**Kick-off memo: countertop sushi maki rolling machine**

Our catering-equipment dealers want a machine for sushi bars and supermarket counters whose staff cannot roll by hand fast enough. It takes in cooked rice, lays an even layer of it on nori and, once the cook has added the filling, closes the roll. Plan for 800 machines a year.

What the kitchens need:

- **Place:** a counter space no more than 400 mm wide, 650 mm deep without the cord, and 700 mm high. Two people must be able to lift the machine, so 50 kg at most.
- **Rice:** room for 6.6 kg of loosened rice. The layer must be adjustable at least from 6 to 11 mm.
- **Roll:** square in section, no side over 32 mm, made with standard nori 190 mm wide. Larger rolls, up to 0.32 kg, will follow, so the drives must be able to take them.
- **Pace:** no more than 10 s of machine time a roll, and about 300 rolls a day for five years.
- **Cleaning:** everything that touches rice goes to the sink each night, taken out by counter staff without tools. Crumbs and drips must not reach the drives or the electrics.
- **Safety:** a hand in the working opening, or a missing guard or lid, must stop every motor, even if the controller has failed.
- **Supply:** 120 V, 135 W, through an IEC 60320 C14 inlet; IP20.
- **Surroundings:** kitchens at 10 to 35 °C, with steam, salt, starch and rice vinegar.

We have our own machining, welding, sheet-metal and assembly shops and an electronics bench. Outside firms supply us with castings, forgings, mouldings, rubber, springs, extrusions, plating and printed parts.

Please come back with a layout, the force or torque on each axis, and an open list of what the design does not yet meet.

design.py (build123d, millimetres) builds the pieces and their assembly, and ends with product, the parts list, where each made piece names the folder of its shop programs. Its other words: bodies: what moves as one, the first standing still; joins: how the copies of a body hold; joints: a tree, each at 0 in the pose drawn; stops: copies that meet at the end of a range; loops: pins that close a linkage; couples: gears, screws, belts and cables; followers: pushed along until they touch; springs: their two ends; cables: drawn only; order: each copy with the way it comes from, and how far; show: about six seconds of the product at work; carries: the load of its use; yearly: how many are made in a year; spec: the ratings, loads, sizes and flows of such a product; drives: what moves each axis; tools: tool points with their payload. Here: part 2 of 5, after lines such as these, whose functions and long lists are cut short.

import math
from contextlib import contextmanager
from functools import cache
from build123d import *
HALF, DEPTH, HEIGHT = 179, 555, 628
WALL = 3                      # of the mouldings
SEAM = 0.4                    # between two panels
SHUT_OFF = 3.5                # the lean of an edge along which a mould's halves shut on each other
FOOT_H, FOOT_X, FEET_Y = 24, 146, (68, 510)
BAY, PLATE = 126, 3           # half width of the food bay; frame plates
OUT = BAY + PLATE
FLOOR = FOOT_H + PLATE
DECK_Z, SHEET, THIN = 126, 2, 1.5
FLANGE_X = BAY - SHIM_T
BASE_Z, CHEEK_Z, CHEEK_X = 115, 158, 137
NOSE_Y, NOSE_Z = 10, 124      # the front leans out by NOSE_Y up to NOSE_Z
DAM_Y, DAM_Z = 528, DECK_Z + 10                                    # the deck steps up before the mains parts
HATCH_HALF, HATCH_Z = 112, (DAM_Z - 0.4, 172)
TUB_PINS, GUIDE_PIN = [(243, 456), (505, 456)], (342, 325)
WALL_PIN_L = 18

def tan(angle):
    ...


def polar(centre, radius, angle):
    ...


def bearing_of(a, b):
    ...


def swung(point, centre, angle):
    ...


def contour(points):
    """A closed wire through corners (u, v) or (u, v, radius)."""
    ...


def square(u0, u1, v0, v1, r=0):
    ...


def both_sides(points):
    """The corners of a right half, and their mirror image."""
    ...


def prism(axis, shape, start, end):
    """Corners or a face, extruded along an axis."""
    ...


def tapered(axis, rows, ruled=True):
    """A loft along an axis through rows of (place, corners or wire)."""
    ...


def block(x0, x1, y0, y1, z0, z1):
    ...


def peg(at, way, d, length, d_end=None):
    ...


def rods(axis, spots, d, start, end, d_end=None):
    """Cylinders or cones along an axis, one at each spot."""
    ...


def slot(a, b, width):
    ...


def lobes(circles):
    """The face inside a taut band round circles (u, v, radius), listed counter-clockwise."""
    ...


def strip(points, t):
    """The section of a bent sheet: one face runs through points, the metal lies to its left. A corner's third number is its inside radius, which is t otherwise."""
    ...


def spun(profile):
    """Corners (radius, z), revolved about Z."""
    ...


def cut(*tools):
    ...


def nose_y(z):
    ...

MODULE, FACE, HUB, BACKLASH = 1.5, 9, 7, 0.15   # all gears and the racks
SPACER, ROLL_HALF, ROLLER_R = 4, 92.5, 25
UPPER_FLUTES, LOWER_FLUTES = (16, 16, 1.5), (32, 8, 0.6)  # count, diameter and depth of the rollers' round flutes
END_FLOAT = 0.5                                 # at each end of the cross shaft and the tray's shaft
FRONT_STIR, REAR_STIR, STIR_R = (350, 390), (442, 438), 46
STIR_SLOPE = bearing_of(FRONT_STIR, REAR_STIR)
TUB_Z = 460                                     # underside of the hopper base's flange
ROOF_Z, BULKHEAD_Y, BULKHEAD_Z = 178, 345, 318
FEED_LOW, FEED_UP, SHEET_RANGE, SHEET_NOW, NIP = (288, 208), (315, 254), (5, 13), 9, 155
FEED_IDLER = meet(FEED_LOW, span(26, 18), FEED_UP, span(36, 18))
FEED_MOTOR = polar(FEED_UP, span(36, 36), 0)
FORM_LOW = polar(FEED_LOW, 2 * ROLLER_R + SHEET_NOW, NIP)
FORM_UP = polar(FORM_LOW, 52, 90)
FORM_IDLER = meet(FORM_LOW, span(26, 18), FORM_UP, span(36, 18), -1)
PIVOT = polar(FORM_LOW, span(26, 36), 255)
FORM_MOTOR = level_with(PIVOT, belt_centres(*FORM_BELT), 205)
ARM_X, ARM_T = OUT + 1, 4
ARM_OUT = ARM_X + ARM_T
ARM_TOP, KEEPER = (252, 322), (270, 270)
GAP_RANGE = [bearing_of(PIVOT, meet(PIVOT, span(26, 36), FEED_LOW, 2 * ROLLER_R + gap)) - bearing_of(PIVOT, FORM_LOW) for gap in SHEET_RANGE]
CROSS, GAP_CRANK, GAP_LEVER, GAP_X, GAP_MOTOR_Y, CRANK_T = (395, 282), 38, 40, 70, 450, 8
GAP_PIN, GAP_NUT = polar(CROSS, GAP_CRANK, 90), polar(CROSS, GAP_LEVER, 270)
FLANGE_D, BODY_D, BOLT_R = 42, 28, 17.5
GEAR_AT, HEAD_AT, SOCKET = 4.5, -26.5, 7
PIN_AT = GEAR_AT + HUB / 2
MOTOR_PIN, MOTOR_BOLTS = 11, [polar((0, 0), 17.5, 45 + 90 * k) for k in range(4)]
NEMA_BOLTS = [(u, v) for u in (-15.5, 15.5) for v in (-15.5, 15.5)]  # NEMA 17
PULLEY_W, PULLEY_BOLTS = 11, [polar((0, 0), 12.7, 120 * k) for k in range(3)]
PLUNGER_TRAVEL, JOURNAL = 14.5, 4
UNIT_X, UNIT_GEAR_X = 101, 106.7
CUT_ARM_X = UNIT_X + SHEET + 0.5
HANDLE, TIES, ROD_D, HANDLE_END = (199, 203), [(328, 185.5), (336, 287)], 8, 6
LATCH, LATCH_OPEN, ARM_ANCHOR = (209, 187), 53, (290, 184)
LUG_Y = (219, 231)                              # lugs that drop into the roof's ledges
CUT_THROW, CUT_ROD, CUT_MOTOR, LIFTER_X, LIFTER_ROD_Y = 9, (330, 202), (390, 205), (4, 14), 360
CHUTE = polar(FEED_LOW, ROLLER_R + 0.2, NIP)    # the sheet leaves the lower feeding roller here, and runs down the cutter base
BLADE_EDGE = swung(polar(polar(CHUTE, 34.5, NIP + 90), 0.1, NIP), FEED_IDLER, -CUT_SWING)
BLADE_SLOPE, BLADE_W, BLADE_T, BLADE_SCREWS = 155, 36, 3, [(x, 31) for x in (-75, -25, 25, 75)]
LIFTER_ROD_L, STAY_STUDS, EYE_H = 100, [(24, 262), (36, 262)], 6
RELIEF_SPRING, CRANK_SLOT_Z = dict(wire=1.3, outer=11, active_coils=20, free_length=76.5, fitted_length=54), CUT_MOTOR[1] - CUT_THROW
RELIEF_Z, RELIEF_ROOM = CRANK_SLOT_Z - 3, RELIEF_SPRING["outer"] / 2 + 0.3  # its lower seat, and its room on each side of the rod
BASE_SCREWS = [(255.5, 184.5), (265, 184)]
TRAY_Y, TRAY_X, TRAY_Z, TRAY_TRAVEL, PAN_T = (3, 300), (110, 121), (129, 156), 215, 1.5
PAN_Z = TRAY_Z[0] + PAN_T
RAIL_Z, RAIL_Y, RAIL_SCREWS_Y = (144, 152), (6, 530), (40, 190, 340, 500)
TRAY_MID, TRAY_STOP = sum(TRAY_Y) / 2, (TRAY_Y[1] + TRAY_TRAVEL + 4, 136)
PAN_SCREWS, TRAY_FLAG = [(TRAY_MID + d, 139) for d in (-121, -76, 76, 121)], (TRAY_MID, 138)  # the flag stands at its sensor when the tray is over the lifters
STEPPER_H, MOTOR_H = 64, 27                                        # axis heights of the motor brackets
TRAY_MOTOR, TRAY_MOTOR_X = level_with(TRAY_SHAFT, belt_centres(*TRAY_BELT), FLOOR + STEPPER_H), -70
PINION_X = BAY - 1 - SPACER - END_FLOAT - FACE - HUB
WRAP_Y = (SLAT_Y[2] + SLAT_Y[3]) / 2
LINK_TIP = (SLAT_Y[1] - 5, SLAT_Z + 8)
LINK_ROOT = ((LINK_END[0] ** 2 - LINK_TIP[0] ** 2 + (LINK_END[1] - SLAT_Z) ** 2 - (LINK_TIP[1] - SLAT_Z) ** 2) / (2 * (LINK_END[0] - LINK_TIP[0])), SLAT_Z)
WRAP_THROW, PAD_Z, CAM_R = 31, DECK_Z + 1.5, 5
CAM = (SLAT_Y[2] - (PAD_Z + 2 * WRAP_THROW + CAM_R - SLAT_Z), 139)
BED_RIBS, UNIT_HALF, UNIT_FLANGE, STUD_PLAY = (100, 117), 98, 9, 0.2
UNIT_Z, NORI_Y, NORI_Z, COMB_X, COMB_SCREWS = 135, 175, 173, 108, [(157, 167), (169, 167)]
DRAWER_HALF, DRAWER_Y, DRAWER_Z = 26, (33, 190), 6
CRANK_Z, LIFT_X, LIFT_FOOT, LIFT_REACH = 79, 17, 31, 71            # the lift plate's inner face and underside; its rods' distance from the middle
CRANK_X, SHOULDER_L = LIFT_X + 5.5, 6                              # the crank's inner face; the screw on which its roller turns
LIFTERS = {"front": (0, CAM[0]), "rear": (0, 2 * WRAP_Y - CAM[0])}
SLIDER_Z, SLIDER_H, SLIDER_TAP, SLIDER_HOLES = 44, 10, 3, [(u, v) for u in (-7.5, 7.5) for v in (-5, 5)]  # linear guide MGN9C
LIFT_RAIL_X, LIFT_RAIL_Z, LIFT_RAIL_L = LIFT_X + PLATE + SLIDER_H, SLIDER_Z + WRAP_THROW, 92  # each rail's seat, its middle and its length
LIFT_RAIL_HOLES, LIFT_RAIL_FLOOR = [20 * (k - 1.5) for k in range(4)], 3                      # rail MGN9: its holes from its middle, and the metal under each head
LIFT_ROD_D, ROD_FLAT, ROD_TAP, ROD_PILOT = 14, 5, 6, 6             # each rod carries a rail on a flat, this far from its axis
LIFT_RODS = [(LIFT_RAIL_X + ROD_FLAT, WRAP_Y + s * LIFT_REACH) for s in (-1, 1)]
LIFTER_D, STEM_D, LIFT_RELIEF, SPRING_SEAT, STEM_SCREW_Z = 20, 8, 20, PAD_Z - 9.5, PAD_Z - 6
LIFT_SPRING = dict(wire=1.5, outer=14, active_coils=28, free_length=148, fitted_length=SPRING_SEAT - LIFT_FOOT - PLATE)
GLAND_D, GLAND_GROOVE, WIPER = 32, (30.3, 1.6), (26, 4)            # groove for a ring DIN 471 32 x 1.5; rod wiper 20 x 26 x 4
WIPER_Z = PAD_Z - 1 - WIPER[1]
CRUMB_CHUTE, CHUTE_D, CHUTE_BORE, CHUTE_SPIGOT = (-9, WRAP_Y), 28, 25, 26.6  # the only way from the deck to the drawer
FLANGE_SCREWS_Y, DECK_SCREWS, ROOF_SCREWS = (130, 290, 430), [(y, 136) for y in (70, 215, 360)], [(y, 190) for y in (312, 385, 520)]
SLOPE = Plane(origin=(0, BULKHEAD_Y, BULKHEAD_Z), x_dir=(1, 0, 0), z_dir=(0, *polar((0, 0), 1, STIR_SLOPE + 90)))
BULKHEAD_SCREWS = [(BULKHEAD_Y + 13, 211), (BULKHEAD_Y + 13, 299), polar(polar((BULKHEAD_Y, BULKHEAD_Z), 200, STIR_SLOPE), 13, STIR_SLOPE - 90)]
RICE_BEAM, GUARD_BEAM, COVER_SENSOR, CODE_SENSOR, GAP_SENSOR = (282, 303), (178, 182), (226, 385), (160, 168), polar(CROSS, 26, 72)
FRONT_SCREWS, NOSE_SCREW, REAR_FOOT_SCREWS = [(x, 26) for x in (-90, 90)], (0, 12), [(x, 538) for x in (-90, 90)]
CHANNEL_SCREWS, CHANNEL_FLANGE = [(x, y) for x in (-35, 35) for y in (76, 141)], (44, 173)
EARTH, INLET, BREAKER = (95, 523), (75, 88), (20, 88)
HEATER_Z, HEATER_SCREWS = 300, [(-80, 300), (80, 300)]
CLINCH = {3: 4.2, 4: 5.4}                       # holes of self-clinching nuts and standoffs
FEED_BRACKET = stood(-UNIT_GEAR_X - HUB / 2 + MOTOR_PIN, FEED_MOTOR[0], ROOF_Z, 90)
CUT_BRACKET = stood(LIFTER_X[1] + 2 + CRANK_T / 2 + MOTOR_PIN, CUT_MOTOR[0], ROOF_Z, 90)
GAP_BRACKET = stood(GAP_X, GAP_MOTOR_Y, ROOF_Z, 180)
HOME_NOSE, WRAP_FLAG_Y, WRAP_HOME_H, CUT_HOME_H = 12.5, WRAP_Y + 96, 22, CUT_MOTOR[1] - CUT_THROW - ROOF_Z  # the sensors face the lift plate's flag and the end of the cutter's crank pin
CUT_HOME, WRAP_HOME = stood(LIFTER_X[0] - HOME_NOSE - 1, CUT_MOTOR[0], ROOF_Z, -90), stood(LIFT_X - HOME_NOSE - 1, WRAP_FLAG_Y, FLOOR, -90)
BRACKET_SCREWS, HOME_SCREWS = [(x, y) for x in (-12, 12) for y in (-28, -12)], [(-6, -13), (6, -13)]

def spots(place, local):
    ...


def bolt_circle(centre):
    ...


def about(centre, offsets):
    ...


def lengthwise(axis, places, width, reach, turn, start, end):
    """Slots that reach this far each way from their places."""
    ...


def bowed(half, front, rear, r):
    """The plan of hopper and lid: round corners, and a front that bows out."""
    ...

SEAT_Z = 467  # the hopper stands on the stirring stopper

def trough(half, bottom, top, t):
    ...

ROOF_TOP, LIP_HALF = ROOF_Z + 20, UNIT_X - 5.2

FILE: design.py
@cache
def make_roof():
    through = (ROOF_Z - SHEET, ROOF_Z)
    with BuildPart() as roof:
        add(prism("y", trough(FLANGE_X, ROOF_Z - SHEET, ROOF_TOP, SHEET), 240, DEPTH - 6))
        add([prism("z", square(*sorted((s * (UNIT_X - 2), s * (FLANGE_X - 2 * SHEET))), 215, 245), *through) for s in (1, -1)])  # ledges for the cutter unit
        cut(prism("z", square(2 - UNIT_X, UNIT_X - 2, 200, BULKHEAD_Y + SHEET, 3), *through))
        cut([block(s * (UNIT_X - 9), s * (UNIT_X + SHEET + 0.3), LUG_Y[0], LUG_Y[1] + 1, *through) for s in (1, -1)])
        cut(prism("z", square(-BAY - 9, 8 - BAY, FORM_MOTOR[0] - 27, FORM_MOTOR[0] + 27, 2), ROOF_Z - 9, ROOF_Z + 30))
        cut(rods("z", [p for b in (FEED_BRACKET, CUT_BRACKET, GAP_BRACKET) for p in spots(b, BRACKET_SCREWS)], 3.4, *through))
        cut(rods("z", spots(CUT_HOME, HOME_SCREWS) + [(sum(LIFTER_X) / 2, LIFTER_ROD_Y)], 3.4, *through), rods("x", ROOF_SCREWS, CLINCH[4], -BAY, BAY))
    return roof.part


TONGUE_Z, FORK_Z = (290, 299), (CUT_ROD[1] - 10.5, CUT_ROD[1] + 9.5)
BULKHEAD_LINE = [polar((BULKHEAD_Y, BULKHEAD_Z), 228, STIR_SLOPE), (BULKHEAD_Y, BULKHEAD_Z), (BULKHEAD_Y, ROOF_Z)]


@cache
def make_bulkhead():
    """Its lip bears on the roof's edge, which sets the mesh of the feeding gears."""
    half, through, tab = FLANGE_X, (BULKHEAD_Y - 1, BULKHEAD_Y + SHEET), FLANGE_X - 2 * SHEET
    with BuildPart() as wall:
        add(prism("x", strip(BULKHEAD_LINE, SHEET), -half, half))
        add(block(-LIP_HALF, LIP_HALF, BULKHEAD_Y, BULKHEAD_Y + SHEET, ROOF_Z - SHEET, ROOF_Z))
        for s in (1, -1):
            cut([block(s * tab, s * BAY, *through, z - 10 - SHEET, z + 10 + SHEET) for _, z in BULKHEAD_SCREWS[:2]], block(s * tab, s * BAY, *through, ROOF_Z, BULKHEAD_SCREWS[0][1]))
            cut(SLOPE * block(s * tab, s * BAY, 180 - SHEET, 220 + SHEET, -SHEET, 1))
        add([prism("z", trough(half, BULKHEAD_Y, BULKHEAD_Y + 20, SHEET), z - 10, z + 10) for _, z in BULKHEAD_SCREWS[:2]])
        add(SLOPE * prism("y", strip([(half, -20), (half, 0), (-half, 0), (-half, -20)], SHEET), 180, 220))
        cut(rods("x", BULKHEAD_SCREWS, CLINCH[4], -BAY, BAY), rods("y", HEATER_SCREWS + STAY_STUDS, 3, *through))
        cut(prism("y", square(-BAY - 9, -UNIT_GEAR_X - HUB + 2, FEED_MOTOR[1] - 20, FEED_MOTOR[1] + 20, 2), *through))
        cut(prism("y", square(LIFTER_X[0] - 0.2, LIFTER_X[1] + 0.2, FORK_Z[0] - 1, FORK_Z[1] + 2 * CUT_THROW + 1), *through))
        cut([prism("y", square(s * (UNIT_X + 1) - 1.2, s * (UNIT_X + 1) + 1.2, TONGUE_Z[0] - 0.4, TONGUE_Z[1] + 0.2), *through) for s in (1, -1)])
    return wall.part


@cache
def make_bulkhead_seal(s):
    """A bead of silicone on the food side, between the bulkhead and a wall."""
    with BuildPart() as bead:
        add(prism("x", strip([(BULKHEAD_Y, ROOF_Z + SHEET), (*BULKHEAD_LINE[1], 2 * SHEET), BULKHEAD_LINE[0]], SHEET), s * (FLANGE_X - 5), s * BAY))
        cut(make_roof(), block(0, 2.7 - BAY, 0, DEPTH, FEED_MOTOR[1] - 22, FEED_MOTOR[1] + 22))
    return bead.part


TAIL_Y = (LIFTER_ROD_Y + 8.5, LIFTER_ROD_Y + 17)


@cache
def make_lifter_stay():  # holds the top of the lifter's rod, and the lifter's tail against turning
    back, top, middle, end = BULKHEAD_Y + SHEET, ROOF_Z + LIFTER_ROD_L, sum(LIFTER_X) / 2, TAIL_Y[1] + 6
    with BuildPart() as stay:
        add(prism("x", strip([(end, top + SHEET), (back, top + SHEET), (back, STAY_STUDS[0][1] - 7)], SHEET), STAY_STUDS[0][0] - 6, STAY_STUDS[1][0] + 6))
        add(prism("z", square(middle - 11, STAY_STUDS[0][0], back + 6, end), top, top + SHEET))
        cut(rods("y", STAY_STUDS, 3.4, back, back + SHEET), lengthwise("z", [(middle, LIFTER_ROD_Y)], 3.4, 0.6, 90, top, top + SHEET))
        cut(block(LIFTER_X[0] - 0.2, LIFTER_X[1] + 0.2, TAIL_Y[0] - 1, TAIL_Y[1] + 1, top, top + SHEET))
    return stay.part


@cache
def make_front_plate():
    low = FOOT_H - THIN
    with BuildPart() as plate:
        add(prism("x", strip([(20, NOSE_Z), (0, NOSE_Z, 3), (nose_y(low), low, 3), (33, low)], THIN), SEAM - BAY, BAY - SEAM))
        cut(rods("z", FRONT_SCREWS, 3.4, low, FOOT_H), rods("z", [NOSE_SCREW], CLINCH[3], NOSE_Z - THIN, NOSE_Z))
    return plate.part


@cache
def make_inlet_panel():
    low, through = FOOT_H - THIN, (DEPTH - THIN, DEPTH)
    with BuildPart() as panel:
        add(prism("x", strip([(530, low), (DEPTH, low), (DEPTH, BASE_Z - SEAM)], THIN), SEAM - OUT, OUT - SEAM))
        cut(rods("z", REAR_FOOT_SCREWS, 3.4, low, FOOT_H), rods("y", about(INLET, [(-18, 0), (18, 0)]) + about(BREAKER, [(-14, 0), (14, 0)]), 3.4, *through))
        cut([prism("y", square(x - w, x + w, z - 16, z + 16, 1), *through) for (x, z), w in ((INLET, 13.7), (BREAKER, 8.2))])
        cut(lengthwise("y", [(x, 70) for x in range(-104, -10, 12)], 4, 25, 90, *through))
    return panel.part


@cache
def make_rear_hatch():
    face = DEPTH + THIN + 0.1  # its upper edge laps over the rear cover
    with BuildPart() as hatch:
        add(prism("x", strip([(534, DAM_Z), (face, DAM_Z), (face, HATCH_Z[1] + 4)], THIN), 0.8 - HATCH_HALF, HATCH_HALF - 0.8))
        cut(lengthwise("y", [(0, 156)], 8, 16, 0, DEPTH, face))
    return hatch.part


@cache
def make_drawer_channel():
    top = FOOT_H - THIN
    with BuildPart() as channel:
        section = [(-44, top), (-DRAWER_HALF, top), (-DRAWER_HALF, DRAWER_Z), (DRAWER_HALF, DRAWER_Z), (DRAWER_HALF, top), (44, top)]
        add(prism("y", strip(section, THIN), DRAWER_Y[0] + THIN, DRAWER_Y[1]))
        cut([block(-50, 50, *span_y, top - 2 * THIN, FOOT_H) for span_y in zip(DRAWER_Y, CHANNEL_FLANGE)])  # room for the lift rods' screws
        cut(rods("z", CHANNEL_SCREWS, 3.4, top, FOOT_H))
    return channel.part


KNOB_Z = 16


@cache
def make_crumb_drawer():
    low, half, top = DRAWER_Z + THIN, DRAWER_HALF - THIN - 0.4, FOOT_H - 2
    with BuildPart() as drawer:
        add(prism("y", trough(half, low, top, THIN), DRAWER_Y[0] + 3.4, DRAWER_Y[1] - 6))
        add(prism("x", strip([(DRAWER_Y[0], top), (DRAWER_Y[0], low), (DRAWER_Y[1] - 2, low), (DRAWER_Y[1] - 2, top)], THIN), 3.4 - half, half - 3.4))
        add(prism("y", square(-DRAWER_HALF, DRAWER_HALF, low + 2 * THIN, top, 1), DRAWER_Y[0], DRAWER_Y[0] + THIN))
        cut(rods("y", [(0, KNOB_Z)], 3, DRAWER_Y[0], DRAWER_Y[0] + THIN))
    return drawer.part


@cache
def make_drawer_face():
    with BuildPart() as face:
        add(prism("y", square(-DRAWER_HALF, DRAWER_HALF, DRAWER_Z - 0.5, FOOT_H - THIN - 0.3, 1), DRAWER_Y[0] - THIN, DRAWER_Y[0]))
        cut(rods("y", [(0, KNOB_Z)], 3.2, DRAWER_Y[0] - THIN, DRAWER_Y[0]))
    return face.part


@cache
def make_tray_rail():
    with BuildPart() as rail:
        add(block(BAY - 8, BAY, *RAIL_Y, *RAIL_Z))
        holes = [(y, sum(RAIL_Z) / 2) for y in RAIL_SCREWS_Y]
        cut(rods("x", holes, 3.4, BAY - 8, BAY), rods("x", holes, 6.72, BAY - 8, BAY - 8 + 1.66, 3.4))
    return rail.part


def bracket(height, pilot, bolts, d):
    with BuildPart() as angle:
        add(prism("x", strip([(-34, 0), (PLATE, 0), (PLATE, height + 21.5)], PLATE), -21.5, 21.5))
        cut(rods("y", [(0, height)], pilot, 0, PLATE), rods("y", about((0, height), bolts), d, 0, PLATE), rods("z", BRACKET_SCREWS, 3, 0, PLATE))
    return angle.part


@cache
def make_motor_bracket():
    return bracket(MOTOR_H, 25.3, MOTOR_BOLTS, 4.5)


@cache
def make_feed_motor_bracket():
    return bracket(FEED_MOTOR[1] - ROOF_Z, 25.3, MOTOR_BOLTS, 4.5)


@cache
def make_wrap_motor_bracket():
    return bracket(CRANK_Z - FLOOR, 25.3, MOTOR_BOLTS, 4.5)


@cache
def make_stepper_bracket():
    return bracket(STEPPER_H, 22.3, NEMA_BOLTS, 3.4)


def sensor_bracket(height):
    with BuildPart() as angle:
        add(prism("x", strip([(-19, 0), (PLATE, 0), (PLATE, height + 10)], PLATE), -11, 11))
        cut(rods("y", [(0, height)], 8, 0, PLATE), rods("z", HOME_SCREWS, 3, 0, PLATE))
    return angle.part


@cache
def make_lift_sensor_bracket():
    return sensor_bracket(WRAP_HOME_H)


@cache
def make_cutter_sensor_bracket():
    return sensor_bracket(CUT_HOME_H)


@cache
def make_motor_spacer():
    with BuildPart() as spacer:
        add(prism("z", square(-21, 21, -21, 21, 4), 0, 6))
        cut(rods("z", [(0, 0)], 25.3, 0, 6), rods("z", MOTOR_BOLTS, 4.5, 0, 6))
    return spacer.part


@cache
def make_lift_plate():
    """The crank's roller runs in its slot, and a lifter's spring stands on each foot. Its flag has no metal below it, so the sensor gives one pulse a turn, with the lifters down."""
    web, foot, wing, lifter = (LIFT_X, LIFT_X + PLATE), (LIFT_FOOT, LIFT_FOOT + PLATE), LIFT_REACH + 17, WRAP_Y - CAM[0]
    near, far = lifter - 9, lifter + 5  # each foot is bent beyond the end of the slot
    low, notch, top, flag, tip = SLIDER_Z - 15, LIFT_FOOT + 7, SLIDER_Z + 15, FLOOR + WRAP_HOME_H - 1.5, WRAP_FLAG_Y - WRAP_Y + 7
    reliefs = both_sides([(near - 3, low, 1), (near - 3, notch, 1), (far + 3, notch, 1), (far + 3, low, 1)])
    outline = [(-wing, low, 2), *reliefs[4:], *reliefs[:4], (wing, low, 2), (wing, flag, 2), (tip, flag, 2), (tip, top, 2), (-wing, top, 2)]
    toe = [(LIFT_X - 4, near), (-9, near, 6), (-9, lifter + 9, 6), (2, lifter + 9, 3), (6, far, 3), (LIFT_X - 4, far)]
    with BuildPart() as plate:
        add(prism("x", [(WRAP_Y + d, *rest) for d, *rest in outline], *web))
        for s in (1, -1):
            add(prism("y", strip([(LIFT_X - 5, LIFT_FOOT), (web[1], LIFT_FOOT), (web[1], notch + 1)], PLATE), WRAP_Y + s * near, WRAP_Y + s * far))
            add(prism("z", [(x, WRAP_Y + s * d, *rest) for x, d, *rest in toe], *foot))
        cut(lengthwise("x", [(WRAP_Y, CRANK_Z - WRAP_THROW)], 10.2, WRAP_THROW + 0.5, 0, *web), rods("z", LIFTERS.values(), STEM_D + 0.5, *foot), rods("x", SLIDER_SCREWS, 3.4, *web))
    return plate.part


PAD_MAGNET_SEAT = 10.1
SLIDER_SCREWS = [spot for _, y in LIFT_RODS for spot in about((y, SLIDER_Z), SLIDER_HOLES)]


def swing_arm(left):
    through = (ARM_X, ARM_OUT)
    with BuildPart() as arm:
        add(prism("x", [(205, 171, 14), (243, 171, 14), (288, 245, 25), (286, 284, 8), (262, 295, 6), (262, 333, 10), (230, 333, 14), (205, 308, 20)], *through))
        cut(rods("x", [FORM_LOW, FORM_UP], BODY_D + 0.3, *through), rods("x", bolt_circle(FORM_LOW) + bolt_circle(FORM_UP), 3, *through))
        cut(rods("x", [PIVOT], 14, *through), rods("x", [ARM_TOP], 4, *through), prism("x", slot(*(swung(KEEPER, PIVOT, -a) for a in GAP_RANGE), 8.6), *through))
        if left:
            cut(rods("x", [FORM_IDLER], 5.2, *through), rods("x", [FORM_IDLER], 11.2, ARM_X, ARM_X + 3, 5.2))
            mirror(about=Plane.YZ, mode=Mode.REPLACE)
    return arm.part


@cache
def make_left_swing_arm():
    return swing_arm(True)


@cache
def make_right_swing_arm():
    return swing_arm(False)


def link(length, r, hole):
    with BuildPart() as bar:
        add(prism("z", slot((0, 0), (length, 0), 2 * r), 0, SHEET))
        cut(rods("z", [(0, 0), (length, 0)], hole, 0, SHEET))
    return bar.part


@cache
def make_gap_link():
    return link(math.dist(ARM_TOP, GAP_PIN), 7.5, 8.05)


@cache
def make_slat_link():
    return link(math.dist(LINK_ROOT, LINK_TIP), 4.5, RUN_4)


def crank(throw, hole):
    with BuildPart() as arm:
        add(prism("z", lobes([(0, 0, 10), (throw, 0, 7)]), 0, CRANK_T))
        cut(rods("z", [(0, 0)], 10, 0, CRANK_T), rods("z", [(throw, 0)], hole, 0, CRANK_T), rods("y", [(0, CRANK_T / 2)], 3, -11, 11))
    return arm.part


@cache
def make_wrap_crank():
    return crank(WRAP_THROW, 5)


@cache
def make_cutter_crank():
    return crank(CUT_THROW, PIN_SEAT)


@cache
def make_gap_crank():
    return crank(GAP_CRANK, 4)


@cache
def make_gap_lever():
    with BuildPart() as lever:
        add(prism("z", [(-10, -10, 9.9), (GAP_LEVER - 12, -13), (GAP_LEVER + 11, -13, 2), (GAP_LEVER + 11, 13, 2), (GAP_LEVER - 12, 13), (-10, 10, 9.9)], 0, CRANK_T))
        cut(rods("z", [(0, 0)], 10, 0, CRANK_T), prism("z", slot((GAP_LEVER - 1, 0), (GAP_LEVER + 20, 0), 14.2), 0, CRANK_T), rods("y", [(0, CRANK_T / 2)], 3, -14, 14))
    return lever.part


CRANK_SLOT, PIN_SEAT = (5.2, CUT_THROW + 1), 4.98


RELIEF_TOP = RELIEF_Z + RELIEF_SPRING["fitted_length"]


@cache
def make_cutter_lifter():
    """The crank pin runs in its slot. Its two eyes lie on those of the fork, with the spring between."""
    rod, low, (tail, back), stop = LIFTER_ROD_Y, RELIEF_Z - EYE_H, TAIL_Y, RELIEF_TOP - 2 * CUT_THROW
    eye, top = RELIEF_TOP + EYE_H, ROOF_Z + LIFTER_ROD_L + 5
    outline = [(rod - 5, low), (CUT_MOTOR[0] + 19, low, 6), (CUT_MOTOR[0] + 19, CRANK_SLOT_Z + 9, 6), (back, CRANK_SLOT_Z + 9, 4), (back, top, 2), (tail, top, 2), (tail, eye + EYE_H, 1), (rod - 5, eye + EYE_H, 1),
               (rod - 5, eye), (tail, eye), (tail, stop), (rod + RELIEF_ROOM, stop), (rod + RELIEF_ROOM, RELIEF_Z), (rod - 5, RELIEF_Z)]
    with BuildPart() as lifter:
        add(prism("x", outline, *LIFTER_X))
        cut(lengthwise("x", [(CUT_MOTOR[0], CRANK_SLOT_Z)], *CRANK_SLOT, 0, *LIFTER_X))
        cut(rods("z", [(sum(LIFTER_X) / 2, rod)], 6.1, ROOF_Z, top))
    return lifter.part


@cache
def make_cutter_fork():
    """Its lower jaw raises the cutter's rod; the upper one frees a blade that sticks."""
    (y, z), rod, face, low, eye = CUT_ROD, LIFTER_ROD_Y, BULKHEAD_Y + SHEET + 0.4, ROOF_Z + 2, RELIEF_Z - EYE_H - 0.3
    jaws = (z - ROD_D / 2 - 0.1, z + ROD_D / 2 + 0.5)
    outline = [(y - 4, FORK_Z[0], 1), (face, FORK_Z[0]), (face, low, 1), (rod + 5.2, low, 1), (rod + 5.2, eye), (rod - RELIEF_ROOM, eye), (rod - RELIEF_ROOM, RELIEF_TOP), (TAIL_Y[0] - 0.5, RELIEF_TOP),
               (TAIL_Y[0] - 0.5, RELIEF_TOP + EYE_H), (face, RELIEF_TOP + EYE_H, 1), (face, FORK_Z[1]), (y - 4, FORK_Z[1], 1),
               (y - 4, jaws[1] + 2), (y - 1, jaws[1]), (y + 14, jaws[1], 3), (y + 14, jaws[0], 3), (y - 1, jaws[0]), (y - 4, jaws[0] - 2)]
    with BuildPart() as fork:
        add(prism("x", outline, *LIFTER_X))
        cut(rods("z", [(sum(LIFTER_X) / 2, rod)], 6.1, ROOF_Z, RELIEF_TOP + EYE_H))
    return fork.part


@cache
def make_cutter_latch():
    """A hook that falls over the end of the handle and holds the cutter unit in mesh; it pulls through its own pivot, so no load opens it."""
    reach, line, jaw = math.dist(LATCH, HANDLE), bearing_of(LATCH, HANDLE), HANDLE_END / 2 + 0.15
    with BuildPart() as hook:
        add(prism("x", lobes([(*LATCH, 7), (*HANDLE, 8.5)]), 0, SHEET))
        inner, outer = (rods("x", [LATCH], 2 * (reach + side * jaw), 0, SHEET)[0] for side in (-1, 1))
        cut(outer.cut(inner) & prism("x", [LATCH, polar(LATCH, 40, line), polar(LATCH, 40, line + 60)], 0, SHEET))
        cut(rods("x", [HANDLE], 2 * jaw, 0, SHEET), rods("x", [LATCH], 8.05, 0, SHEET))
    return hook.part


# ---------------------------------------------------------------- cutter unit
BLADE_PLANE = Plane(origin=(0, *BLADE_EDGE), x_dir=(-1, 0, 0), z_dir=(0, *polar((0, 0), 1, BLADE_SLOPE - 90)))  # v runs from the edge to the heel
WEB, WEB_Z, ARM_STOP = (14, BLADE_W), BLADE_T / 2, CUT_ROD[1] - ROD_D / 2


def on_blade(v, w):
    return tuple(BLADE_PLANE.from_local_coords((0, v, w)))[1:]


@cache
def make_cutter_plate():
    """Its back bears on the bulkhead, which sets the mesh; the tongue holds it down, the ramped lug leads it in, and the latch on the handle keeps it there."""
    through, back = (UNIT_X, UNIT_X + SHEET), BULKHEAD_Y
    lug = [(LUG_Y[0], ROOF_Z), (LUG_Y[0] + SHEET + 0.3, ROOF_Z - SHEET), (LUG_Y[1], ROOF_Z - SHEET), (LUG_Y[1], ROOF_Z)]
    outline = [(202, ROOF_Z, 3), *lug, (back, ROOF_Z, 2), (back, ARM_STOP, 2), (324.5, ARM_STOP, 4), (324.5, 228, 4), (back, 228, 2), (back, TONGUE_Z[0]), (BULKHEAD_Y + 3.5, TONGUE_Z[0], 1), (BULKHEAD_Y + 3.5, TONGUE_Z[1], 1),
               (322, TONGUE_Z[1], 8), (264, 247, 10), (252, 217, 8), (228, 211, 3), (233, 200, 3), (241.5, 194, 2), (240, 188, 2), (213, 188, 2), (203.5, 208, 2), (196, 213, 3), (184, 205, 4)]
    with BuildPart() as plate:
        add(prism("x", outline, *through))
        cut(rods("x", [FEED_LOW, FEED_UP], 14, *through), rods("x", [FEED_IDLER], 4.5, *through), rods("x", [ARM_ANCHOR, *TIES, *BASE_SCREWS], 3.4, *through))
        cut(rods("x", [HANDLE], HANDLE_END + 0.1, *through))
        cut(rods("x", [LATCH], 4, *through))  # a driver's way to the latch's screw
    return plate.part


@cache
def make_cutter_arm():
    rise = WEB_Z + 2 * SHEET
    knee, heel = on_blade(0, rise + 6), on_blade(BLADE_W - 6, rise + 6)
    legs = [slot(heel, knee, 12), lobes([(*knee, 6), (*FEED_IDLER, 10)]), lobes([(*FEED_IDLER, 10), (*CUT_ROD, 5)])]
    with BuildPart() as arm:
        add(BLADE_PLANE * prism("y", trough(CUT_ARM_X + SHEET, WEB_Z, rise + 6, SHEET), *WEB))
        add([prism("x", leg, s * CUT_ARM_X, s * (CUT_ARM_X + SHEET)) for leg in legs for s in (1, -1)])
        cut(rods("x", [FEED_IDLER], 8.05, -BAY, BAY), rods("x", [CUT_ROD], 3.4, -BAY, BAY), [BLADE_PLANE * hole for hole in rods("z", BLADE_SCREWS, CLINCH[3], 0, rise)])
    return arm.part


BLADE_HALF, BLADE_HOLE = ROLL_HALF + 3, 3.8
BLADE_SECTION = [(0, 0), (8, -WEB_Z), (BLADE_W, -WEB_Z), (BLADE_W, WEB_Z), (4, WEB_Z), (0, 0.8)]


@cache
def make_cutter_blade():
    """Plastic, bevelled to a land of 0.8: it parts rice, and cuts no skin."""
    with BuildPart() as blade:
        add(prism("x", BLADE_SECTION, -BLADE_HALF, BLADE_HALF))
        cut(rods("z", BLADE_SCREWS, BLADE_HOLE, -WEB_Z, WEB_Z))  # wide, to set the edge on the base
    return blade.part


BASE_SHELF, BASE_TOP = (270, 188), (262, 205)  # its back steps round the lower feeding roller


def cutter_base_section():
    foot = polar(CHUTE, (CHUTE[1] - ROOF_Z - 1) / math.cos(math.radians(180 - NIP)), NIP + 90)
    (back, shelf), (wall, top) = BASE_SHELF, BASE_TOP
    return [foot, (back, foot[1]), (back, shelf), (wall, shelf), (wall, top), polar(CHUTE, (CHUTE[1] - top) / math.cos(math.radians(180 - NIP)), NIP + 90)]


@cache
def make_cutter_base():
    with BuildPart() as base:
        add(prism("x", cutter_base_section(), -UNIT_X, UNIT_X))
        cut(rods("x", BASE_SCREWS, 2.3, UNIT_X, UNIT_X - 11), rods("x", BASE_SCREWS, 2.3, -UNIT_X, 11 - UNIT_X))
    return base.part


# ---------------------------------------------------------------- turned pieces, along Z; a profile lists (diameter, z) from the low end up
def stepped(start, *steps, edge=0.5):
    """A profile from steps of (diameter, where it ends), with its two ends chamfered."""
    points, z = [], start
    for d, end in steps:
        points, z = points + [(d, z), (d, end)], end
    (d0, z0), (d1, z1) = points[0], points[-1]
    return [(d0 - 2 * edge, z0), (d0, z0 + abs(edge)), *points[1:-1], (d1, z1 - abs(edge)), (d1 - 2 * edge, z1)] if edge else points


def turned(outside, inside=()):
    with BuildPart() as piece:
        with BuildSketch(Plane.XZ):
            add(Face(contour([(0, outside[0][1]), *[(d / 2, z) for d, z in outside], (0, outside[-1][1])])))
        revolve(axis=Axis.Z)
        if inside:
            cut(spun([(0, inside[0][1]), *[(d / 2, z) for d, z in inside], (0, inside[-1][1])]))
    return piece.part


def blind(d, at, way, depth, pitch=0):
    """A hole on the axis with its drill point; a tapped one is drilled three pitches deeper."""
    core, bottom = d - pitch, depth + 3 * pitch
    wall = [(d / 2, 0), (d / 2, depth)] + ([(core / 2, depth), (core / 2, bottom)] if pitch else [])
    return spun([(r, at + way * z) for r, z in [(0, 0), *wall, (0, bottom + 0.3 * core)]])

PITCH = {3: 0.5, 4: 0.7, 5: 0.8, 6: 1, 8: 1.25}
TAP_DEPTH, DOWEL_SEAT, BEARING_SEAT = 9, 3.98, 21.99
KNURL = (62, 80)  # under the right end of each roller and stirrer


def turned_piece(outside, inside=(), taps=(), pins=(), pin_d=3, knurl=None):
    """taps: (size, z, way) on the axis; pins: the z of cross holes along X; a knurl (from, to) is left plain."""
    with BuildPart() as piece:
        add(turned(outside, inside))
        cut(*[blind(d, z, way, TAP_DEPTH, PITCH[d]) for d, z, way in taps], *[peg((-30, 0, z), (1, 0, 0), pin_d, 60) for z in pins])
    return piece.part


def stud(length, size=5):
    """A fixed axle with a groove for a DIN 6799 clip."""
    outside = stepped(0, (9.9, length), (8, length + 1.05), (9.9, length + 2.6), edge=0.4)
    return dict(outside=outside, taps=[(size, 0, 1)]) if length > 14 else dict(outside=outside, inside=stepped(0, (size, length + 2.6), edge=0))


def tie(d, length, size=3):
    return dict(outside=stepped(0, (d, length), edge=0.3), taps=[(size, 0, 1), (size, length, -1)])


def driven_shaft(plate, journal):
    """From a driving joint's socket to its support's cup, between plates this far from the middle."""
    face = plate + HEAD_AT
    return dict(outside=stepped(-face - SOCKET, (12, face - 6), (journal, face + JOURNAL)), pins=[-face - SOCKET + 3.5], pin_d=DOWEL_SEAT, knurl=KNURL)


def plunger(cup):
    return dict(outside=stepped(HEAD_AT, (22, HEAD_AT + 3), (15.8, HEAD_AT + 19.5), (9.9, 22), (8, 23.05), (9.9, 25)), inside=[(cup + 1.2, HEAD_AT), (cup + 0.2, HEAD_AT + 0.5), (cup + 0.2, HEAD_AT + JOURNAL + 0.3)])


def bushing(length, total, bore):
    return dict(outside=stepped(0, (8, length), (12, total), edge=0.2), inside=stepped(0, (bore, total), edge=0))


STUD_LENGTHS = {"idler": SPACER + HUB + FACE + 0.6, "feed": HUB + FACE + 0.4, "pivot": 1 + ARM_T + GEAR_AT + HUB + FACE + 0.2, "arm": 1 + ARM_T + 0.2}
BUSH_L, KEEPER_L, SUPPORT_END, JOINT_END = 3.5, 7, 19, GEAR_AT + HUB + FACE
SEAL_AT, CRANK_IN = -17, ARM_X + END_FLOAT      # the shaft seal's outer face; the gap cranks' inner face
TRAY_PULLEY_X = TRAY_MOTOR_X - 8.5
LEVER_X = (GAP_X - 7 - CRANK_T, GAP_X + 7)
LIFTER_LOW, STUD_NECK = LIFT_FOOT + PLATE + LIFT_RELIEF, UNIT_Z - PAN_Z + THIN + STUD_PLAY
TURNED = {
    "cartridge": dict(outside=stepped(SEAL_AT, (BODY_D, 0), (FLANGE_D, 4)), inside=stepped(SEAL_AT, (BEARING_SEAT, -6), (19, -2), (BEARING_SEAT, 4), edge=-0.3)),  # seats for two 6900 and a 14 x 22 x 4 seal
    # the seal's lip clears the shoulder for the bearing, and rides up a cone of 22 degrees on to its land
    "driving_joint": dict(outside=[(21, HEAD_AT), (22, HEAD_AT + 0.5), (22, SEAL_AT - 0.5), (14, SEAL_AT - 0.5), (14, -14.5), (12, -12), (10, -12), (10, JOINT_END - 0.5), (9, JOINT_END)],
                          inside=[(13.1, HEAD_AT), (12.1, HEAD_AT + 0.5), (12.1, HEAD_AT + SOCKET + 0.3)], pins=[PIN_AT]),
    "support_housing": dict(outside=stepped(-9, (BODY_D, 0), (FLANGE_D, 4), (20, 22)), inside=stepped(-9, (16, SUPPORT_END), (10.1, 22), edge=-0.3)),
    "support_plunger": plunger(10), "small_plunger": plunger(8),
    "upper_forming_shaft": driven_shaft(ARM_OUT, 10), "lower_forming_shaft": driven_shaft(ARM_OUT, 8), "stirrer_core": driven_shaft(OUT, 10),
    "feeding_shaft": dict(outside=stepped(-UNIT_GEAR_X - HUB - FACE, (10, 1.2 - UNIT_X), (12, UNIT_X - 1.2), (10, UNIT_X + 3.5)), pins=[-UNIT_GEAR_X - HUB / 2], knurl=KNURL),
    "tray_shaft": dict(outside=stepped(-OUT - 1, (10, OUT + 1)), pins=[-PINION_X - HUB / 2, TRAY_PULLEY_X, PINION_X + HUB / 2]),
    "cross_shaft": dict(outside=stepped(-CRANK_IN - CRANK_T, (10, CRANK_IN + CRANK_T)), pins=[-CRANK_IN - CRANK_T / 2, *(x + CRANK_T / 2 for x in LEVER_X), CRANK_IN + CRANK_T / 2]),
    "idler_stud": stud(STUD_LENGTHS["idler"]), "feed_idler_stud": stud(STUD_LENGTHS["feed"], 4), "left_pivot_stud": stud(STUD_LENGTHS["pivot"]), "right_pivot_stud": stud(STUD_LENGTHS["arm"]),
    "bush": dict(outside=stepped(-1, (18, 0), (14.05, 3), edge=0.3), inside=stepped(-1, (10.1, 3), edge=0)),
    "spacer": dict(outside=stepped(0, (13, SPACER), edge=0.2), inside=stepped(0, (10.1, SPACER), edge=0)),
    "pivot_bush": bushing(SHEET + 0.7, BUSH_L, 4.2), "arm_keeper": bushing(1 + ARM_T + 0.3, KEEPER_L, 4),
    "tie_rod": tie(ROD_D, 2 * UNIT_X), "cutter_rod": tie(ROD_D, 2 * CUT_ARM_X),
    "handle_rod": dict(outside=stepped(0.5 - BAY, (HANDLE_END, 0.1 - UNIT_X), (ROD_D, UNIT_X - 0.1), (HANDLE_END, BAY - 0.5))),
    "lift_rod": dict(outside=stepped(0.4 - PLATE, (ROD_PILOT - 0.06, 0), (LIFT_ROD_D, DECK_Z - SHEET - FLOOR), edge=0.6), taps=[(4, 0.4 - PLATE, 1), (4, DECK_Z - SHEET - FLOOR, -1)]),
    # its top leads into the wiper; under its magnet lies the head of the stem's screw
    "wrap_lifter": dict(outside=[(LIFTER_D - 0.6, LIFTER_LOW), (LIFTER_D, LIFTER_LOW + 0.3), (LIFTER_D, PAD_Z - 1.2), (LIFTER_D - 1, PAD_Z)],
                        inside=stepped(LIFTER_LOW, (15, SPRING_SEAT), (4.5, STEM_SCREW_Z), (8, PAD_Z - 3.1), (PAD_MAGNET_SEAT, PAD_Z), edge=0)),
    "lifter_stem": tie(STEM_D, SPRING_SEAT - LIFT_FOOT, 4),
    "lifter_gland": dict(outside=stepped(DECK_Z - 14, (GLAND_D, DECK_Z - SHEET - GLAND_GROOVE[1]), (GLAND_GROOVE[0], DECK_Z - SHEET), (GLAND_D, DECK_Z), (GLAND_D + 6, PAD_Z)),
                         inside=stepped(DECK_Z - 14, (LIFTER_D + 0.2, WIPER_Z), (WIPER[0] - 0.05, PAD_Z), edge=-0.6)),
    "crumb_chute": dict(outside=stepped(0.5 - PLATE, (CHUTE_SPIGOT, 0), (CHUTE_D, DECK_Z - FLOOR), edge=0.2), inside=stepped(0.5 - PLATE, (CHUTE_BORE, DECK_Z - FLOOR), edge=0)),
    "lifter_rod": tie(6, LIFTER_ROD_L),
    "wall_pin": dict(outside=stepped(0, (8, WALL_PIN_L), edge=0.8), taps=[(4, 0, 1)]), "guide_boss": dict(outside=stepped(0, (8, BAY - ROLL_HALF - 1), edge=0.8), taps=[(4, 0, 1)]),
    "eccentric_pin": dict(outside=stepped(0.1, (10, SHOULDER_L - 0.1), edge=0.3), inside=stepped(0.1, (6, SHOULDER_L - 0.1), edge=0)),
    "gap_nut": dict(outside=stepped(-15, (14, 15))),
    "cam_roller": dict(outside=stepped(-20, (2 * CAM_R, 20)), inside=stepped(-20, (5.1, 20), edge=0)),
    "link_pin": dict(outside=stepped(-6.3, (4, 0), (7, 1.2), edge=0.3), knurl=(-5.9, -2.6)),
    "headed_pin": dict(outside=[(2.4, -8.9), (3, -8.6), (3, 0), (5.2, 0), (5.2, 0.7), (4, 1.5), (2, 1.8)], knurl=(-8.4, -4.8)),
    "unit_stud": dict(outside=stepped(0, (10, UNIT_Z - PAN_Z), (4.8, STUD_NECK), (7.6, UNIT_Z - PAN_Z + 3.4), edge=0.3), inside=stepped(0, (3, UNIT_Z - PAN_Z + 3.4), edge=0)),
    "drawer_knob": dict(outside=stepped(0, (7.5, 7), (6, 9), (7.5, 14)), taps=[(3, 0, 1)]),
    "dial": dict(outside=[(25, 0), (26, 0.5), (26, 13), (23, 14.5)], inside=[(6.85, 0), (6.05, 0.4), (6.05, 10.3)]),
}


@cache
def make_cartridge():
    with BuildPart() as housing:
        add(turned_piece(**TURNED["cartridge"]))
        cut(rods("z", bolt_circle((0, 0)), 3.4, 0, 4))
    return housing.part


@cache
def make_support_housing():
    with BuildPart() as housing:
        add(turned_piece(**TURNED["support_housing"]))
        cut(rods("z", bolt_circle((0, 0)), 3.4, 0, 4))
    return housing.part


JOINT_SLOT = (4.2, 6)


@cache
def make_driving_joint():
    with BuildPart() as joint:
        add(turned_piece(**TURNED["driving_joint"]))
        cut(block(-12, 12, -JOINT_SLOT[0] / 2, JOINT_SLOT[0] / 2, HEAD_AT, HEAD_AT + JOINT_SLOT[1]))
    return joint.part


@cache
def make_gap_nut():
    return turned_piece(**TURNED["gap_nut"], pins=[0], pin_d=8)  # tapped M8 across


@cache
def make_support_plunger():
    return turned_piece(**TURNED["support_plunger"])


@cache
def make_small_plunger():
    return turned_piece(**TURNED["small_plunger"])


@cache
def make_upper_forming_shaft():
    return turned_piece(**TURNED["upper_forming_shaft"])


@cache
def make_lower_forming_shaft():
    return turned_piece(**TURNED["lower_forming_shaft"])


@cache
def make_stirrer_core():
    return turned_piece(**TURNED["stirrer_core"])


@cache
def make_feeding_shaft():
    return turned_piece(**TURNED["feeding_shaft"])


@cache
def make_tray_shaft():
    return turned_piece(**TURNED["tray_shaft"])


@cache
def make_cross_shaft():
    return turned_piece(**TURNED["cross_shaft"])


@cache
def make_idler_stud():
    return turned_piece(**TURNED["idler_stud"])


@cache
def make_feed_idler_stud():
    return turned_piece(**TURNED["feed_idler_stud"])


@cache
def make_left_pivot_stud():
    return turned_piece(**TURNED["left_pivot_stud"])


@cache
def make_right_pivot_stud():
    return turned_piece(**TURNED["right_pivot_stud"])


@cache
def make_bush():
    return turned_piece(**TURNED["bush"])


@cache
def make_spacer():
    return turned_piece(**TURNED["spacer"])


@cache
def make_pivot_bush():
    return turned_piece(**TURNED["pivot_bush"])


@cache
def make_arm_keeper():
    return turned_piece(**TURNED["arm_keeper"])


@cache
def make_tie_rod():
    return turned_piece(**TURNED["tie_rod"])


@cache
def make_cutter_rod():
    return turned_piece(**TURNED["cutter_rod"])


@cache
def make_handle_rod():
    return turned_piece(**TURNED["handle_rod"])


@cache
def make_lift_rod():
    """A post between base plate and deck, with a flat for a rail MGN9."""
    with BuildPart() as rod:
        add(turned_piece(**TURNED["lift_rod"]))
        cut(block(-LIFT_ROD_D, -ROD_FLAT, -LIFT_ROD_D, LIFT_ROD_D, 0, DECK_Z - SHEET - FLOOR))
        cut([facing("x", (0, LIFT_RAIL_Z + z - FLOOR), -ROD_FLAT) * blind(3, 0, 1, ROD_TAP, PITCH[3]) for z in LIFT_RAIL_HOLES])
    return rod.part


@cache
def make_wrap_lifter():
    return turned_piece(**TURNED["wrap_lifter"])


@cache
def make_lifter_stem():
    return turned_piece(**TURNED["lifter_stem"])


@cache
def make_lifter_gland():
    return turned_piece(**TURNED["lifter_gland"])


@cache
def make_crumb_chute():
    return turned_piece(**TURNED["crumb_chute"])


@cache
def make_lifter_rod():
    return turned_piece(**TURNED["lifter_rod"])


@cache
def make_wall_pin():
    return turned_piece(**TURNED["wall_pin"])


@cache
def make_guide_boss():
    return turned_piece(**TURNED["guide_boss"])


@cache
def make_eccentric_pin():
    return turned_piece(**TURNED["eccentric_pin"])


@cache
def make_cam_roller():
    return turned_piece(**TURNED["cam_roller"])


@cache
def make_link_pin():
    return turned_piece(**TURNED["link_pin"])


@cache
def make_headed_pin():
    return turned_piece(**TURNED["headed_pin"])


@cache
def make_unit_stud():
    return turned_piece(**TURNED["unit_stud"])


@cache
def make_drawer_knob():
    return turned_piece(**TURNED["drawer_knob"])


DIAL_SCREW = 5


@cache
def make_dial():
    with BuildPart() as dial:
        add(turned_piece(**TURNED["dial"]))
        cut(peg((0, 0, DIAL_SCREW), (0, -1, 0), 3, 14))  # set screw underneath
    return dial.part


SPRING = dict(wire=1, outer=14, active_coils=5, free_length=36, fitted_length=SUPPORT_END - HEAD_AT - 19.5)


ANCHOR_NECK = (2, 8.6)
ARM_SPRING_ENDS = [Vector(x + sum(ANCHOR_NECK) / 2, *spot) for x, spot in ((UNIT_X + SHEET, ARM_ANCHOR), (CUT_ARM_X + SHEET, CUT_ROD))]
ARM_SPRING = dict(wire=0.6, outer=6, active_coils=36, free_length=31, fitted_length=round((ARM_SPRING_ENDS[1] - ARM_SPRING_ENDS[0]).length - 3.4, 1))


def coil(wire, outer, fitted_length, **_):
    return turned(stepped(0, (outer, fitted_length), edge=0), stepped(0, (outer - 2 * wire, fitted_length), edge=0))


@cache
def make_plunger_spring():
    return coil(**SPRING)


@cache
def make_relief_spring():
    return coil(**RELIEF_SPRING)


@cache
def make_lift_spring():
    return coil(**LIFT_SPRING)


@cache
def make_arm_spring():  # keeps the cutter open in the hand, so that its rod meets the fork
    return coil(**ARM_SPRING)


# ---------------------------------------------------------------- gears and rollers
def toothed(module, teeth, backlash=BACKLASH):
    """The face of an involute wheel of 20 degrees, with a tooth on +X."""
    pitch = module * teeth / 2
    base, tip, root = pitch * math.cos(math.radians(20)), pitch + module, pitch - 1.25 * module

    def half(r):
        angle = math.acos(min(base / r, 1))
        return math.degrees((math.pi * module / 2 - backlash) / (2 * pitch) + tan(20) - math.radians(20) - math.tan(angle) + angle)
    start = max(base, root)
    radii, edges = (start, (start + tip) / 2, tip), []
    for k in range(teeth):
        a, step = 360 * k / teeth, 360 / teeth
        up, down = ([polar((0, 0), r, a + s * half(r)) for r in radii] for s in (-1, 1))
        feet = [polar((0, 0), root, a + turn) for turn in (-half(start), half(start), step - half(start))]
        edges += [Edge.make_three_point_arc(*up), Edge.make_line(up[2], down[2]), Edge.make_three_point_arc(*down[::-1]), Edge.make_line(*feet[1:])]
        edges += [Edge.make_line(feet[0], up[0]), Edge.make_line(down[0], feet[1])] if base > root else []
    return Face(Wire(edges))


PIVOT_HUB = (18, GEAR_AT + HUB - 0.3)


def gear_blank(teeth, hub=(20, HUB)):
    return dict(outside=stepped(HUB - hub[1], (hub[0], HUB), (MODULE * (teeth + 2), HUB + FACE), edge=0), inside=stepped(HUB - hub[1], (10, HUB + FACE), edge=-0.4))


def gear(teeth, hub=(20, HUB), pinned=True):
    with BuildPart() as wheel:
        add(prism("z", toothed(MODULE, teeth), HUB, HUB + FACE))
        add(rods("z", [(0, 0)], hub[0], HUB - hub[1], HUB))
        bore = gear_blank(teeth, hub)["inside"]
        cut(spun([(0, bore[0][1]), *[(d / 2, z) for d, z in bore], (0, bore[-1][1])]))
        if pinned:
            cut(peg((-11, 0, HUB / 2), (1, 0, 0), 3, 22))
    return wheel.part


@cache
def make_gear_18():
    return gear(18, pinned=False)


@cache
def make_stirring_pinion():
    return gear(18)


@cache
def make_stirring_idler():
    return gear(36, pinned=False)


@cache
def make_gear_26():
    return gear(26)


@cache
def make_gear_36():
    return gear(36)


@cache
def make_gear_60():
    return gear(60)


@cache
def make_pivot_gear():
    with BuildPart() as wheel:
        add(gear(36, PIVOT_HUB, pinned=False))
        cut(rods("z", PULLEY_BOLTS, 3.4, HUB, HUB + FACE))
    return wheel.part


ROLLER_BLANK = dict(outside=stepped(-ROLL_HALF, (2 * ROLLER_R, ROLL_HALF), edge=0), inside=stepped(-ROLL_HALF, (11.9, ROLL_HALF), edge=-1))


def flute_centres(count, d, depth):
    return [polar((0, 0), ROLLER_R - depth + d / 2, (k + 0.5) * 360 / count) for k in range(count)]


def roller(count, d, depth):
    with BuildPart() as drum:
        add(turned(**ROLLER_BLANK))
        cut(*rods("z", flute_centres(count, d, depth), d, -ROLL_HALF, ROLL_HALF))
    return drum.part


@cache
def make_upper_roller():
    return roller(*UPPER_FLUTES)


@cache
def make_lower_roller():
    return roller(*LOWER_FLUTES)


STIR_HALF = 83


def stirrer_rod(z, wide, thick):
    """A rod's section: wide in the way that it is bent, and drafted from its middle."""
    r, edge = thick / 4, thick / 2 - 0.5
    return [(-wide / 2, z - edge, r), (0, z - thick / 2), (wide / 2, z - edge, r), (wide / 2, z + edge, r), (0, z + thick / 2), (-wide / 2, z + edge, r)]


@cache
def make_stirrer():
    """Moulded over its core: four rows of rods, two by two in step; one rod bears the motor's stall."""
    with BuildPart() as stirrer:
        add(turned(stepped(-STIR_HALF, (18, STIR_HALF), edge=1)))
        for row in range(4):
            for z in range(-72 + 18 * (row % 2), 73, 36):
                add(Rot(0, 0, 90 * row) * tapered("x", [(1, stirrer_rod(z, 17.6, 5.4)), (STIR_R, stirrer_rod(z, 9, 4))]))
        cut(rods("z", [(0, 0)], 12, -STIR_HALF, STIR_HALF))
    return stirrer.part


# ---------------------------------------------------------------- hopper base and rice guide
TUB_HALF, TUB_Y, TROUGH_R, OUTLET_Y = 93, (274, 492), STIR_R + 3, (288, 334)
NOTCH_R, TONGUE_PLAY = 6.6, 0.7  # round a stirrer's shaft, and on each side of the stopper's tongue that closes the notch


@cache
def tub_body(w):
    """The room in the hopper base, grown by w."""
    r, top = TROUGH_R + w, TUB_Z + 9 - w
    low = FRONT_STIR[1] - r
    side = [(TUB_Y[0] - w - 0.5, top), (OUTLET_Y[0] - 2 - w, low, 2 + w), (FRONT_STIR[0] + r * tan(STIR_SLOPE / 2), low, r), (REAR_STIR[0] + r, REAR_STIR[1] - r * tan(45 - STIR_SLOPE / 2), r), (TUB_Y[1] + w, top)]
    return prism("x", side, -BAY, BAY) & prism("y", both_sides([(TUB_HALF + w - 2, low - 9), (TUB_HALF + w + 0.1, top + 1)]), 200, DEPTH)


def notch_half(rise):
    """Half the width of a stirrer's notch, this far over its axis."""
    return NOTCH_R + rise * tan(SHUT_OFF)


def stirrer_notch(centre):
    y, z = centre
    return lobes([(y, z, NOTCH_R), (y, TUB_Z + 30, notch_half(TUB_Z + 30 - z))])


@cache
def make_hopper_base():
    top = TUB_Z + WALL
    with BuildPart() as tub:
        add(tub_body(WALL) & block(-BAY, BAY, 200, DEPTH, 300, top))
        add(prism("z", square(-120, 120, TUB_PINS[0][0] - 7, TUB_PINS[1][0] + 7, 3), TUB_Z, top))
        add([block(s * 109, s * 118, y + d * 4.2, y + d * 6.4, TUB_Z - 3, TUB_Z + 1) for s in (1, -1) for y, _ in TUB_PINS for d in (1, -1)])
        end = BAY - WALL_PIN_L - 0.5  # a rib across between each pair of wall pins finds the middle of the bay, and gussets tie it to the tub
        for (y, _), wall, low in zip(TUB_PINS, (TUB_Y[0] + 2, TUB_Y[1] - 1), (420, 440)):
            add(tapered("z", [(z, square(-x, x, y - w, y + w)) for z, x, w in ((TUB_Z - 14, end - 4, 1), (TUB_Z - 7, end - 0.1, 1.1), (TUB_Z + 1, end, 1.2))]))
            add([tapered("z", [(low, square(x - 0.8, x + 0.8, wall - 0.5, wall + 0.5)), (TUB_Z - 13, square(x - 1.1, x + 1.1, *sorted((y, wall)))), (TUB_Z + 1, square(x - 1.25, x + 1.25, *sorted((y, wall))))]) for x in (-88, 88)])
        cut(tub_body(0), prism("z", square(-89, 89, *OUTLET_Y, 3), 300, FRONT_STIR[1] - 30))
        cut([prism("x", stirrer_notch(c), s * 80, s * 102) for c in (FRONT_STIR, REAR_STIR) for s in (1, -1)])
        cut([block(s * (TUB_HALF + WALL + 0.2), s * BAY, y - 13, y + 13, TUB_Z, top) for y, _ in (FRONT_STIR, REAR_STIR) for s in (1, -1)])
    return tub.part


@cache
def make_stirring_stopper():
    low = TUB_Z + WALL
    with BuildPart() as stopper:
        add(prism("z", square(-106, 106, 262, 508, 20), low, SEAT_Z))
        cut(prism("z", bowed_face(88.5, 280.5, 489.5, 14.5), low, SEAT_Z))
        for y, z in (FRONT_STIR, REAR_STIR):
            tip, root = (notch_half(level - z) - TONGUE_PLAY for level in (z + 7.5, low + 1))
            for s in (1, -1):
                add(tapered("z", [(z + 7.5, square(*sorted((s * 93, s * 95)), y - tip, y + tip)), (low + 1, square(*sorted((s * 92.3, s * 95.7)), y - root, y + root))]))
        for y in (314, 467):  # lugs inside the tub's walls locate it sideways
            add([tapered("z", [(z, square(*sorted((s * inner, s * outer)), y - w, y + w)) for z, inner, outer, w in ((low - 9, 90.1, 91.2, 10.7), (low - 5, 90, 92.5, 10.9), (low + 1, 89.9, 92.6, 11))]) for s in (1, -1)])
    return stopper.part


def bowed_face(*sizes):
    return Face(bowed(*sizes))


GUIDE_X, TAB_W = ROLL_HALF + 0.7, 10
GUIDE_PLATES = {"base": ((311.5, 281.5), 65.5, 56, (14, 34)), "top": ((238, 315), 63, 62, (16, 46))}  # lower edge, slope, width, places of the tabs


def guide_plane(which):
    edge, slope = GUIDE_PLATES[which][:2]
    return Plane(origin=(0, *polar(edge, WALL, slope - 90)), x_dir=(1, 0, 0), z_dir=(0, *polar((0, 0), 1, slope + 90)))


def guide_plate(which):
    _, _, width, tabs = GUIDE_PLATES[which]
    with BuildPart() as plate:
        add(block(-GUIDE_X, GUIDE_X, 0, width, 0, WALL))
        for v in tabs:
            for s in (1, -1):
                barb = [(GUIDE_X - 1, TAB_W / 2), (GUIDE_X + WALL + 0.1, TAB_W / 2), (GUIDE_X + WALL + 0.1, TAB_W / 2 + 0.6), (GUIDE_X + WALL + 3, TAB_W / 2 - 0.8)]
                add(prism("z", [(s * u, v + d) for u, d in barb] + [(s * u, v - d) for u, d in barb[::-1]], 0, WALL))
                cut([prism("z", slot((s * (GUIDE_X - 12), v + d), (s * (GUIDE_X + (9 if d == 0 else -0.1)), v + d), w), 0, WALL) for d, w in ((0, 4), (TAB_W / 2 + 1, 2), (-TAB_W / 2 - 1, 2))])
    return plate.part


@cache
def make_guide_base():
    return guide_plate("base")


@cache
def make_guide_top():
    return guide_plate("top")


CHEEK_RIBS, CHEEK_BAR = [(254, 207, 289), (264, 207, 300), (293, 236, 289)], (238, 296, 259)  # upright ribs (y, from, to), and one across (from, to, z)


def guide_cheek(left):
    """Its ribs, ramped below, bear on the cutter plate beside the nip, so that the rice cannot spread it."""
    (y, z), through = GUIDE_PIN, (GUIDE_X, GUIDE_X + WALL)
    outline = [(250.5, 205, 4), (281, 205, 4), (281, 222, 6), (308, 245, 6), (308, 266, 6), (TIES[1][0] - ROD_D / 2, 280, 3), (TIES[1][0] - ROD_D / 2, 312, 3), (y - 4.2, 318, 3), (y - 4.2, z + 4, 4), (y + 4.2, z + 4, 4),
               (y + 4.2, z - 1, 1), (y + 9, z - 1, 1), (y + 9, z + 10, 4), (278, z + 10, 3), (274, 380, 3), (262, 380, 3), (229, 311, 4), (250.5, 290, 6),
               (250.5, 279, 4), (235.5, 263, 2), (235.5, 255, 2), (250.5, 244, 4)]  # its tongue closes the wedge between the forming rollers
    with BuildPart() as cheek:
        add(prism("x", outline, *through))
        root, crest, (start, end, level) = through[1], UNIT_X - 0.3, CHEEK_BAR
        add([tapered("x", [(root, square(at - 0.9, at + 0.9, low, high)), (crest, square(at - 0.75, at + 0.75, low + 6, high - 6))]) for at, low, high in CHEEK_RIBS])
        add(tapered("x", [(root, square(start, end, level - 0.9, level + 0.9)), (crest, square(start + 6, end - 1, level - 0.75, level + 0.75))]))
        cut(rods("x", [RICE_BEAM], 8, *through))
        cut([guide_plane(k) * block(GUIDE_X - 1, GUIDE_X + 5, v - TAB_W / 2 - 0.1, v + TAB_W / 2 + 0.1, -0.1, WALL + 0.1) for k, plate in GUIDE_PLATES.items() for v in plate[3]])
        if left:
            mirror(about=Plane.YZ, mode=Mode.REPLACE)
    return cheek.part


@cache
def make_guide_cheek():
    return guide_cheek(False)


@cache
def make_left_guide_cheek():
    return guide_cheek(True)


# ---------------------------------------------------------------- tray
GROOVE_X, GROOVE_Z, TRAY_CHAMFER = BAY - 8.3, (RAIL_Z[0] - 0.2, RAIL_Z[1] + 0.05), 6


def tray_side_section():
    (x0, x1), (z0, z1), (low, high) = TRAY_X, TRAY_Z, GROOVE_Z
    return [(x0, z0), (x1, z0), (x1, low), (GROOVE_X, low), (GROOVE_X, high), (x1, high), (x1, z1), (x0 + TRAY_CHAMFER, z1), (x0, z1 - TRAY_CHAMFER)]


RACK_GAPS, FLAG_SEAT = 64, 5.9  # the rack runs out at both ends, so that the tray pulls off its pinions


@cache
def make_tray_side():
    pitch, line = math.pi * MODULE, TRAY_Z[0] + MODULE
    wide, narrow = (pitch / 4 + BACKLASH / 2 + depth * tan(20) for depth in (MODULE + 0.5, -1.25 * MODULE))
    with BuildPart() as side:
        add(prism("y", tray_side_section(), *TRAY_Y))
        gaps = [TRAY_MID + pitch * (k + 0.5 - RACK_GAPS / 2) for k in range(RACK_GAPS)]
        cut([prism("x", [(y - wide, TRAY_Z[0] - 0.5), (y + wide, TRAY_Z[0] - 0.5), (y + narrow, line + 1.25 * MODULE), (y - narrow, line + 1.25 * MODULE)], TRAY_X[0] - 1, TRAY_X[1] + 1) for y in gaps])
        cut(rods("x", PAN_SCREWS, 2.3, *TRAY_X), rods("x", [TRAY_FLAG], FLAG_SEAT, *TRAY_X))
    return side.part
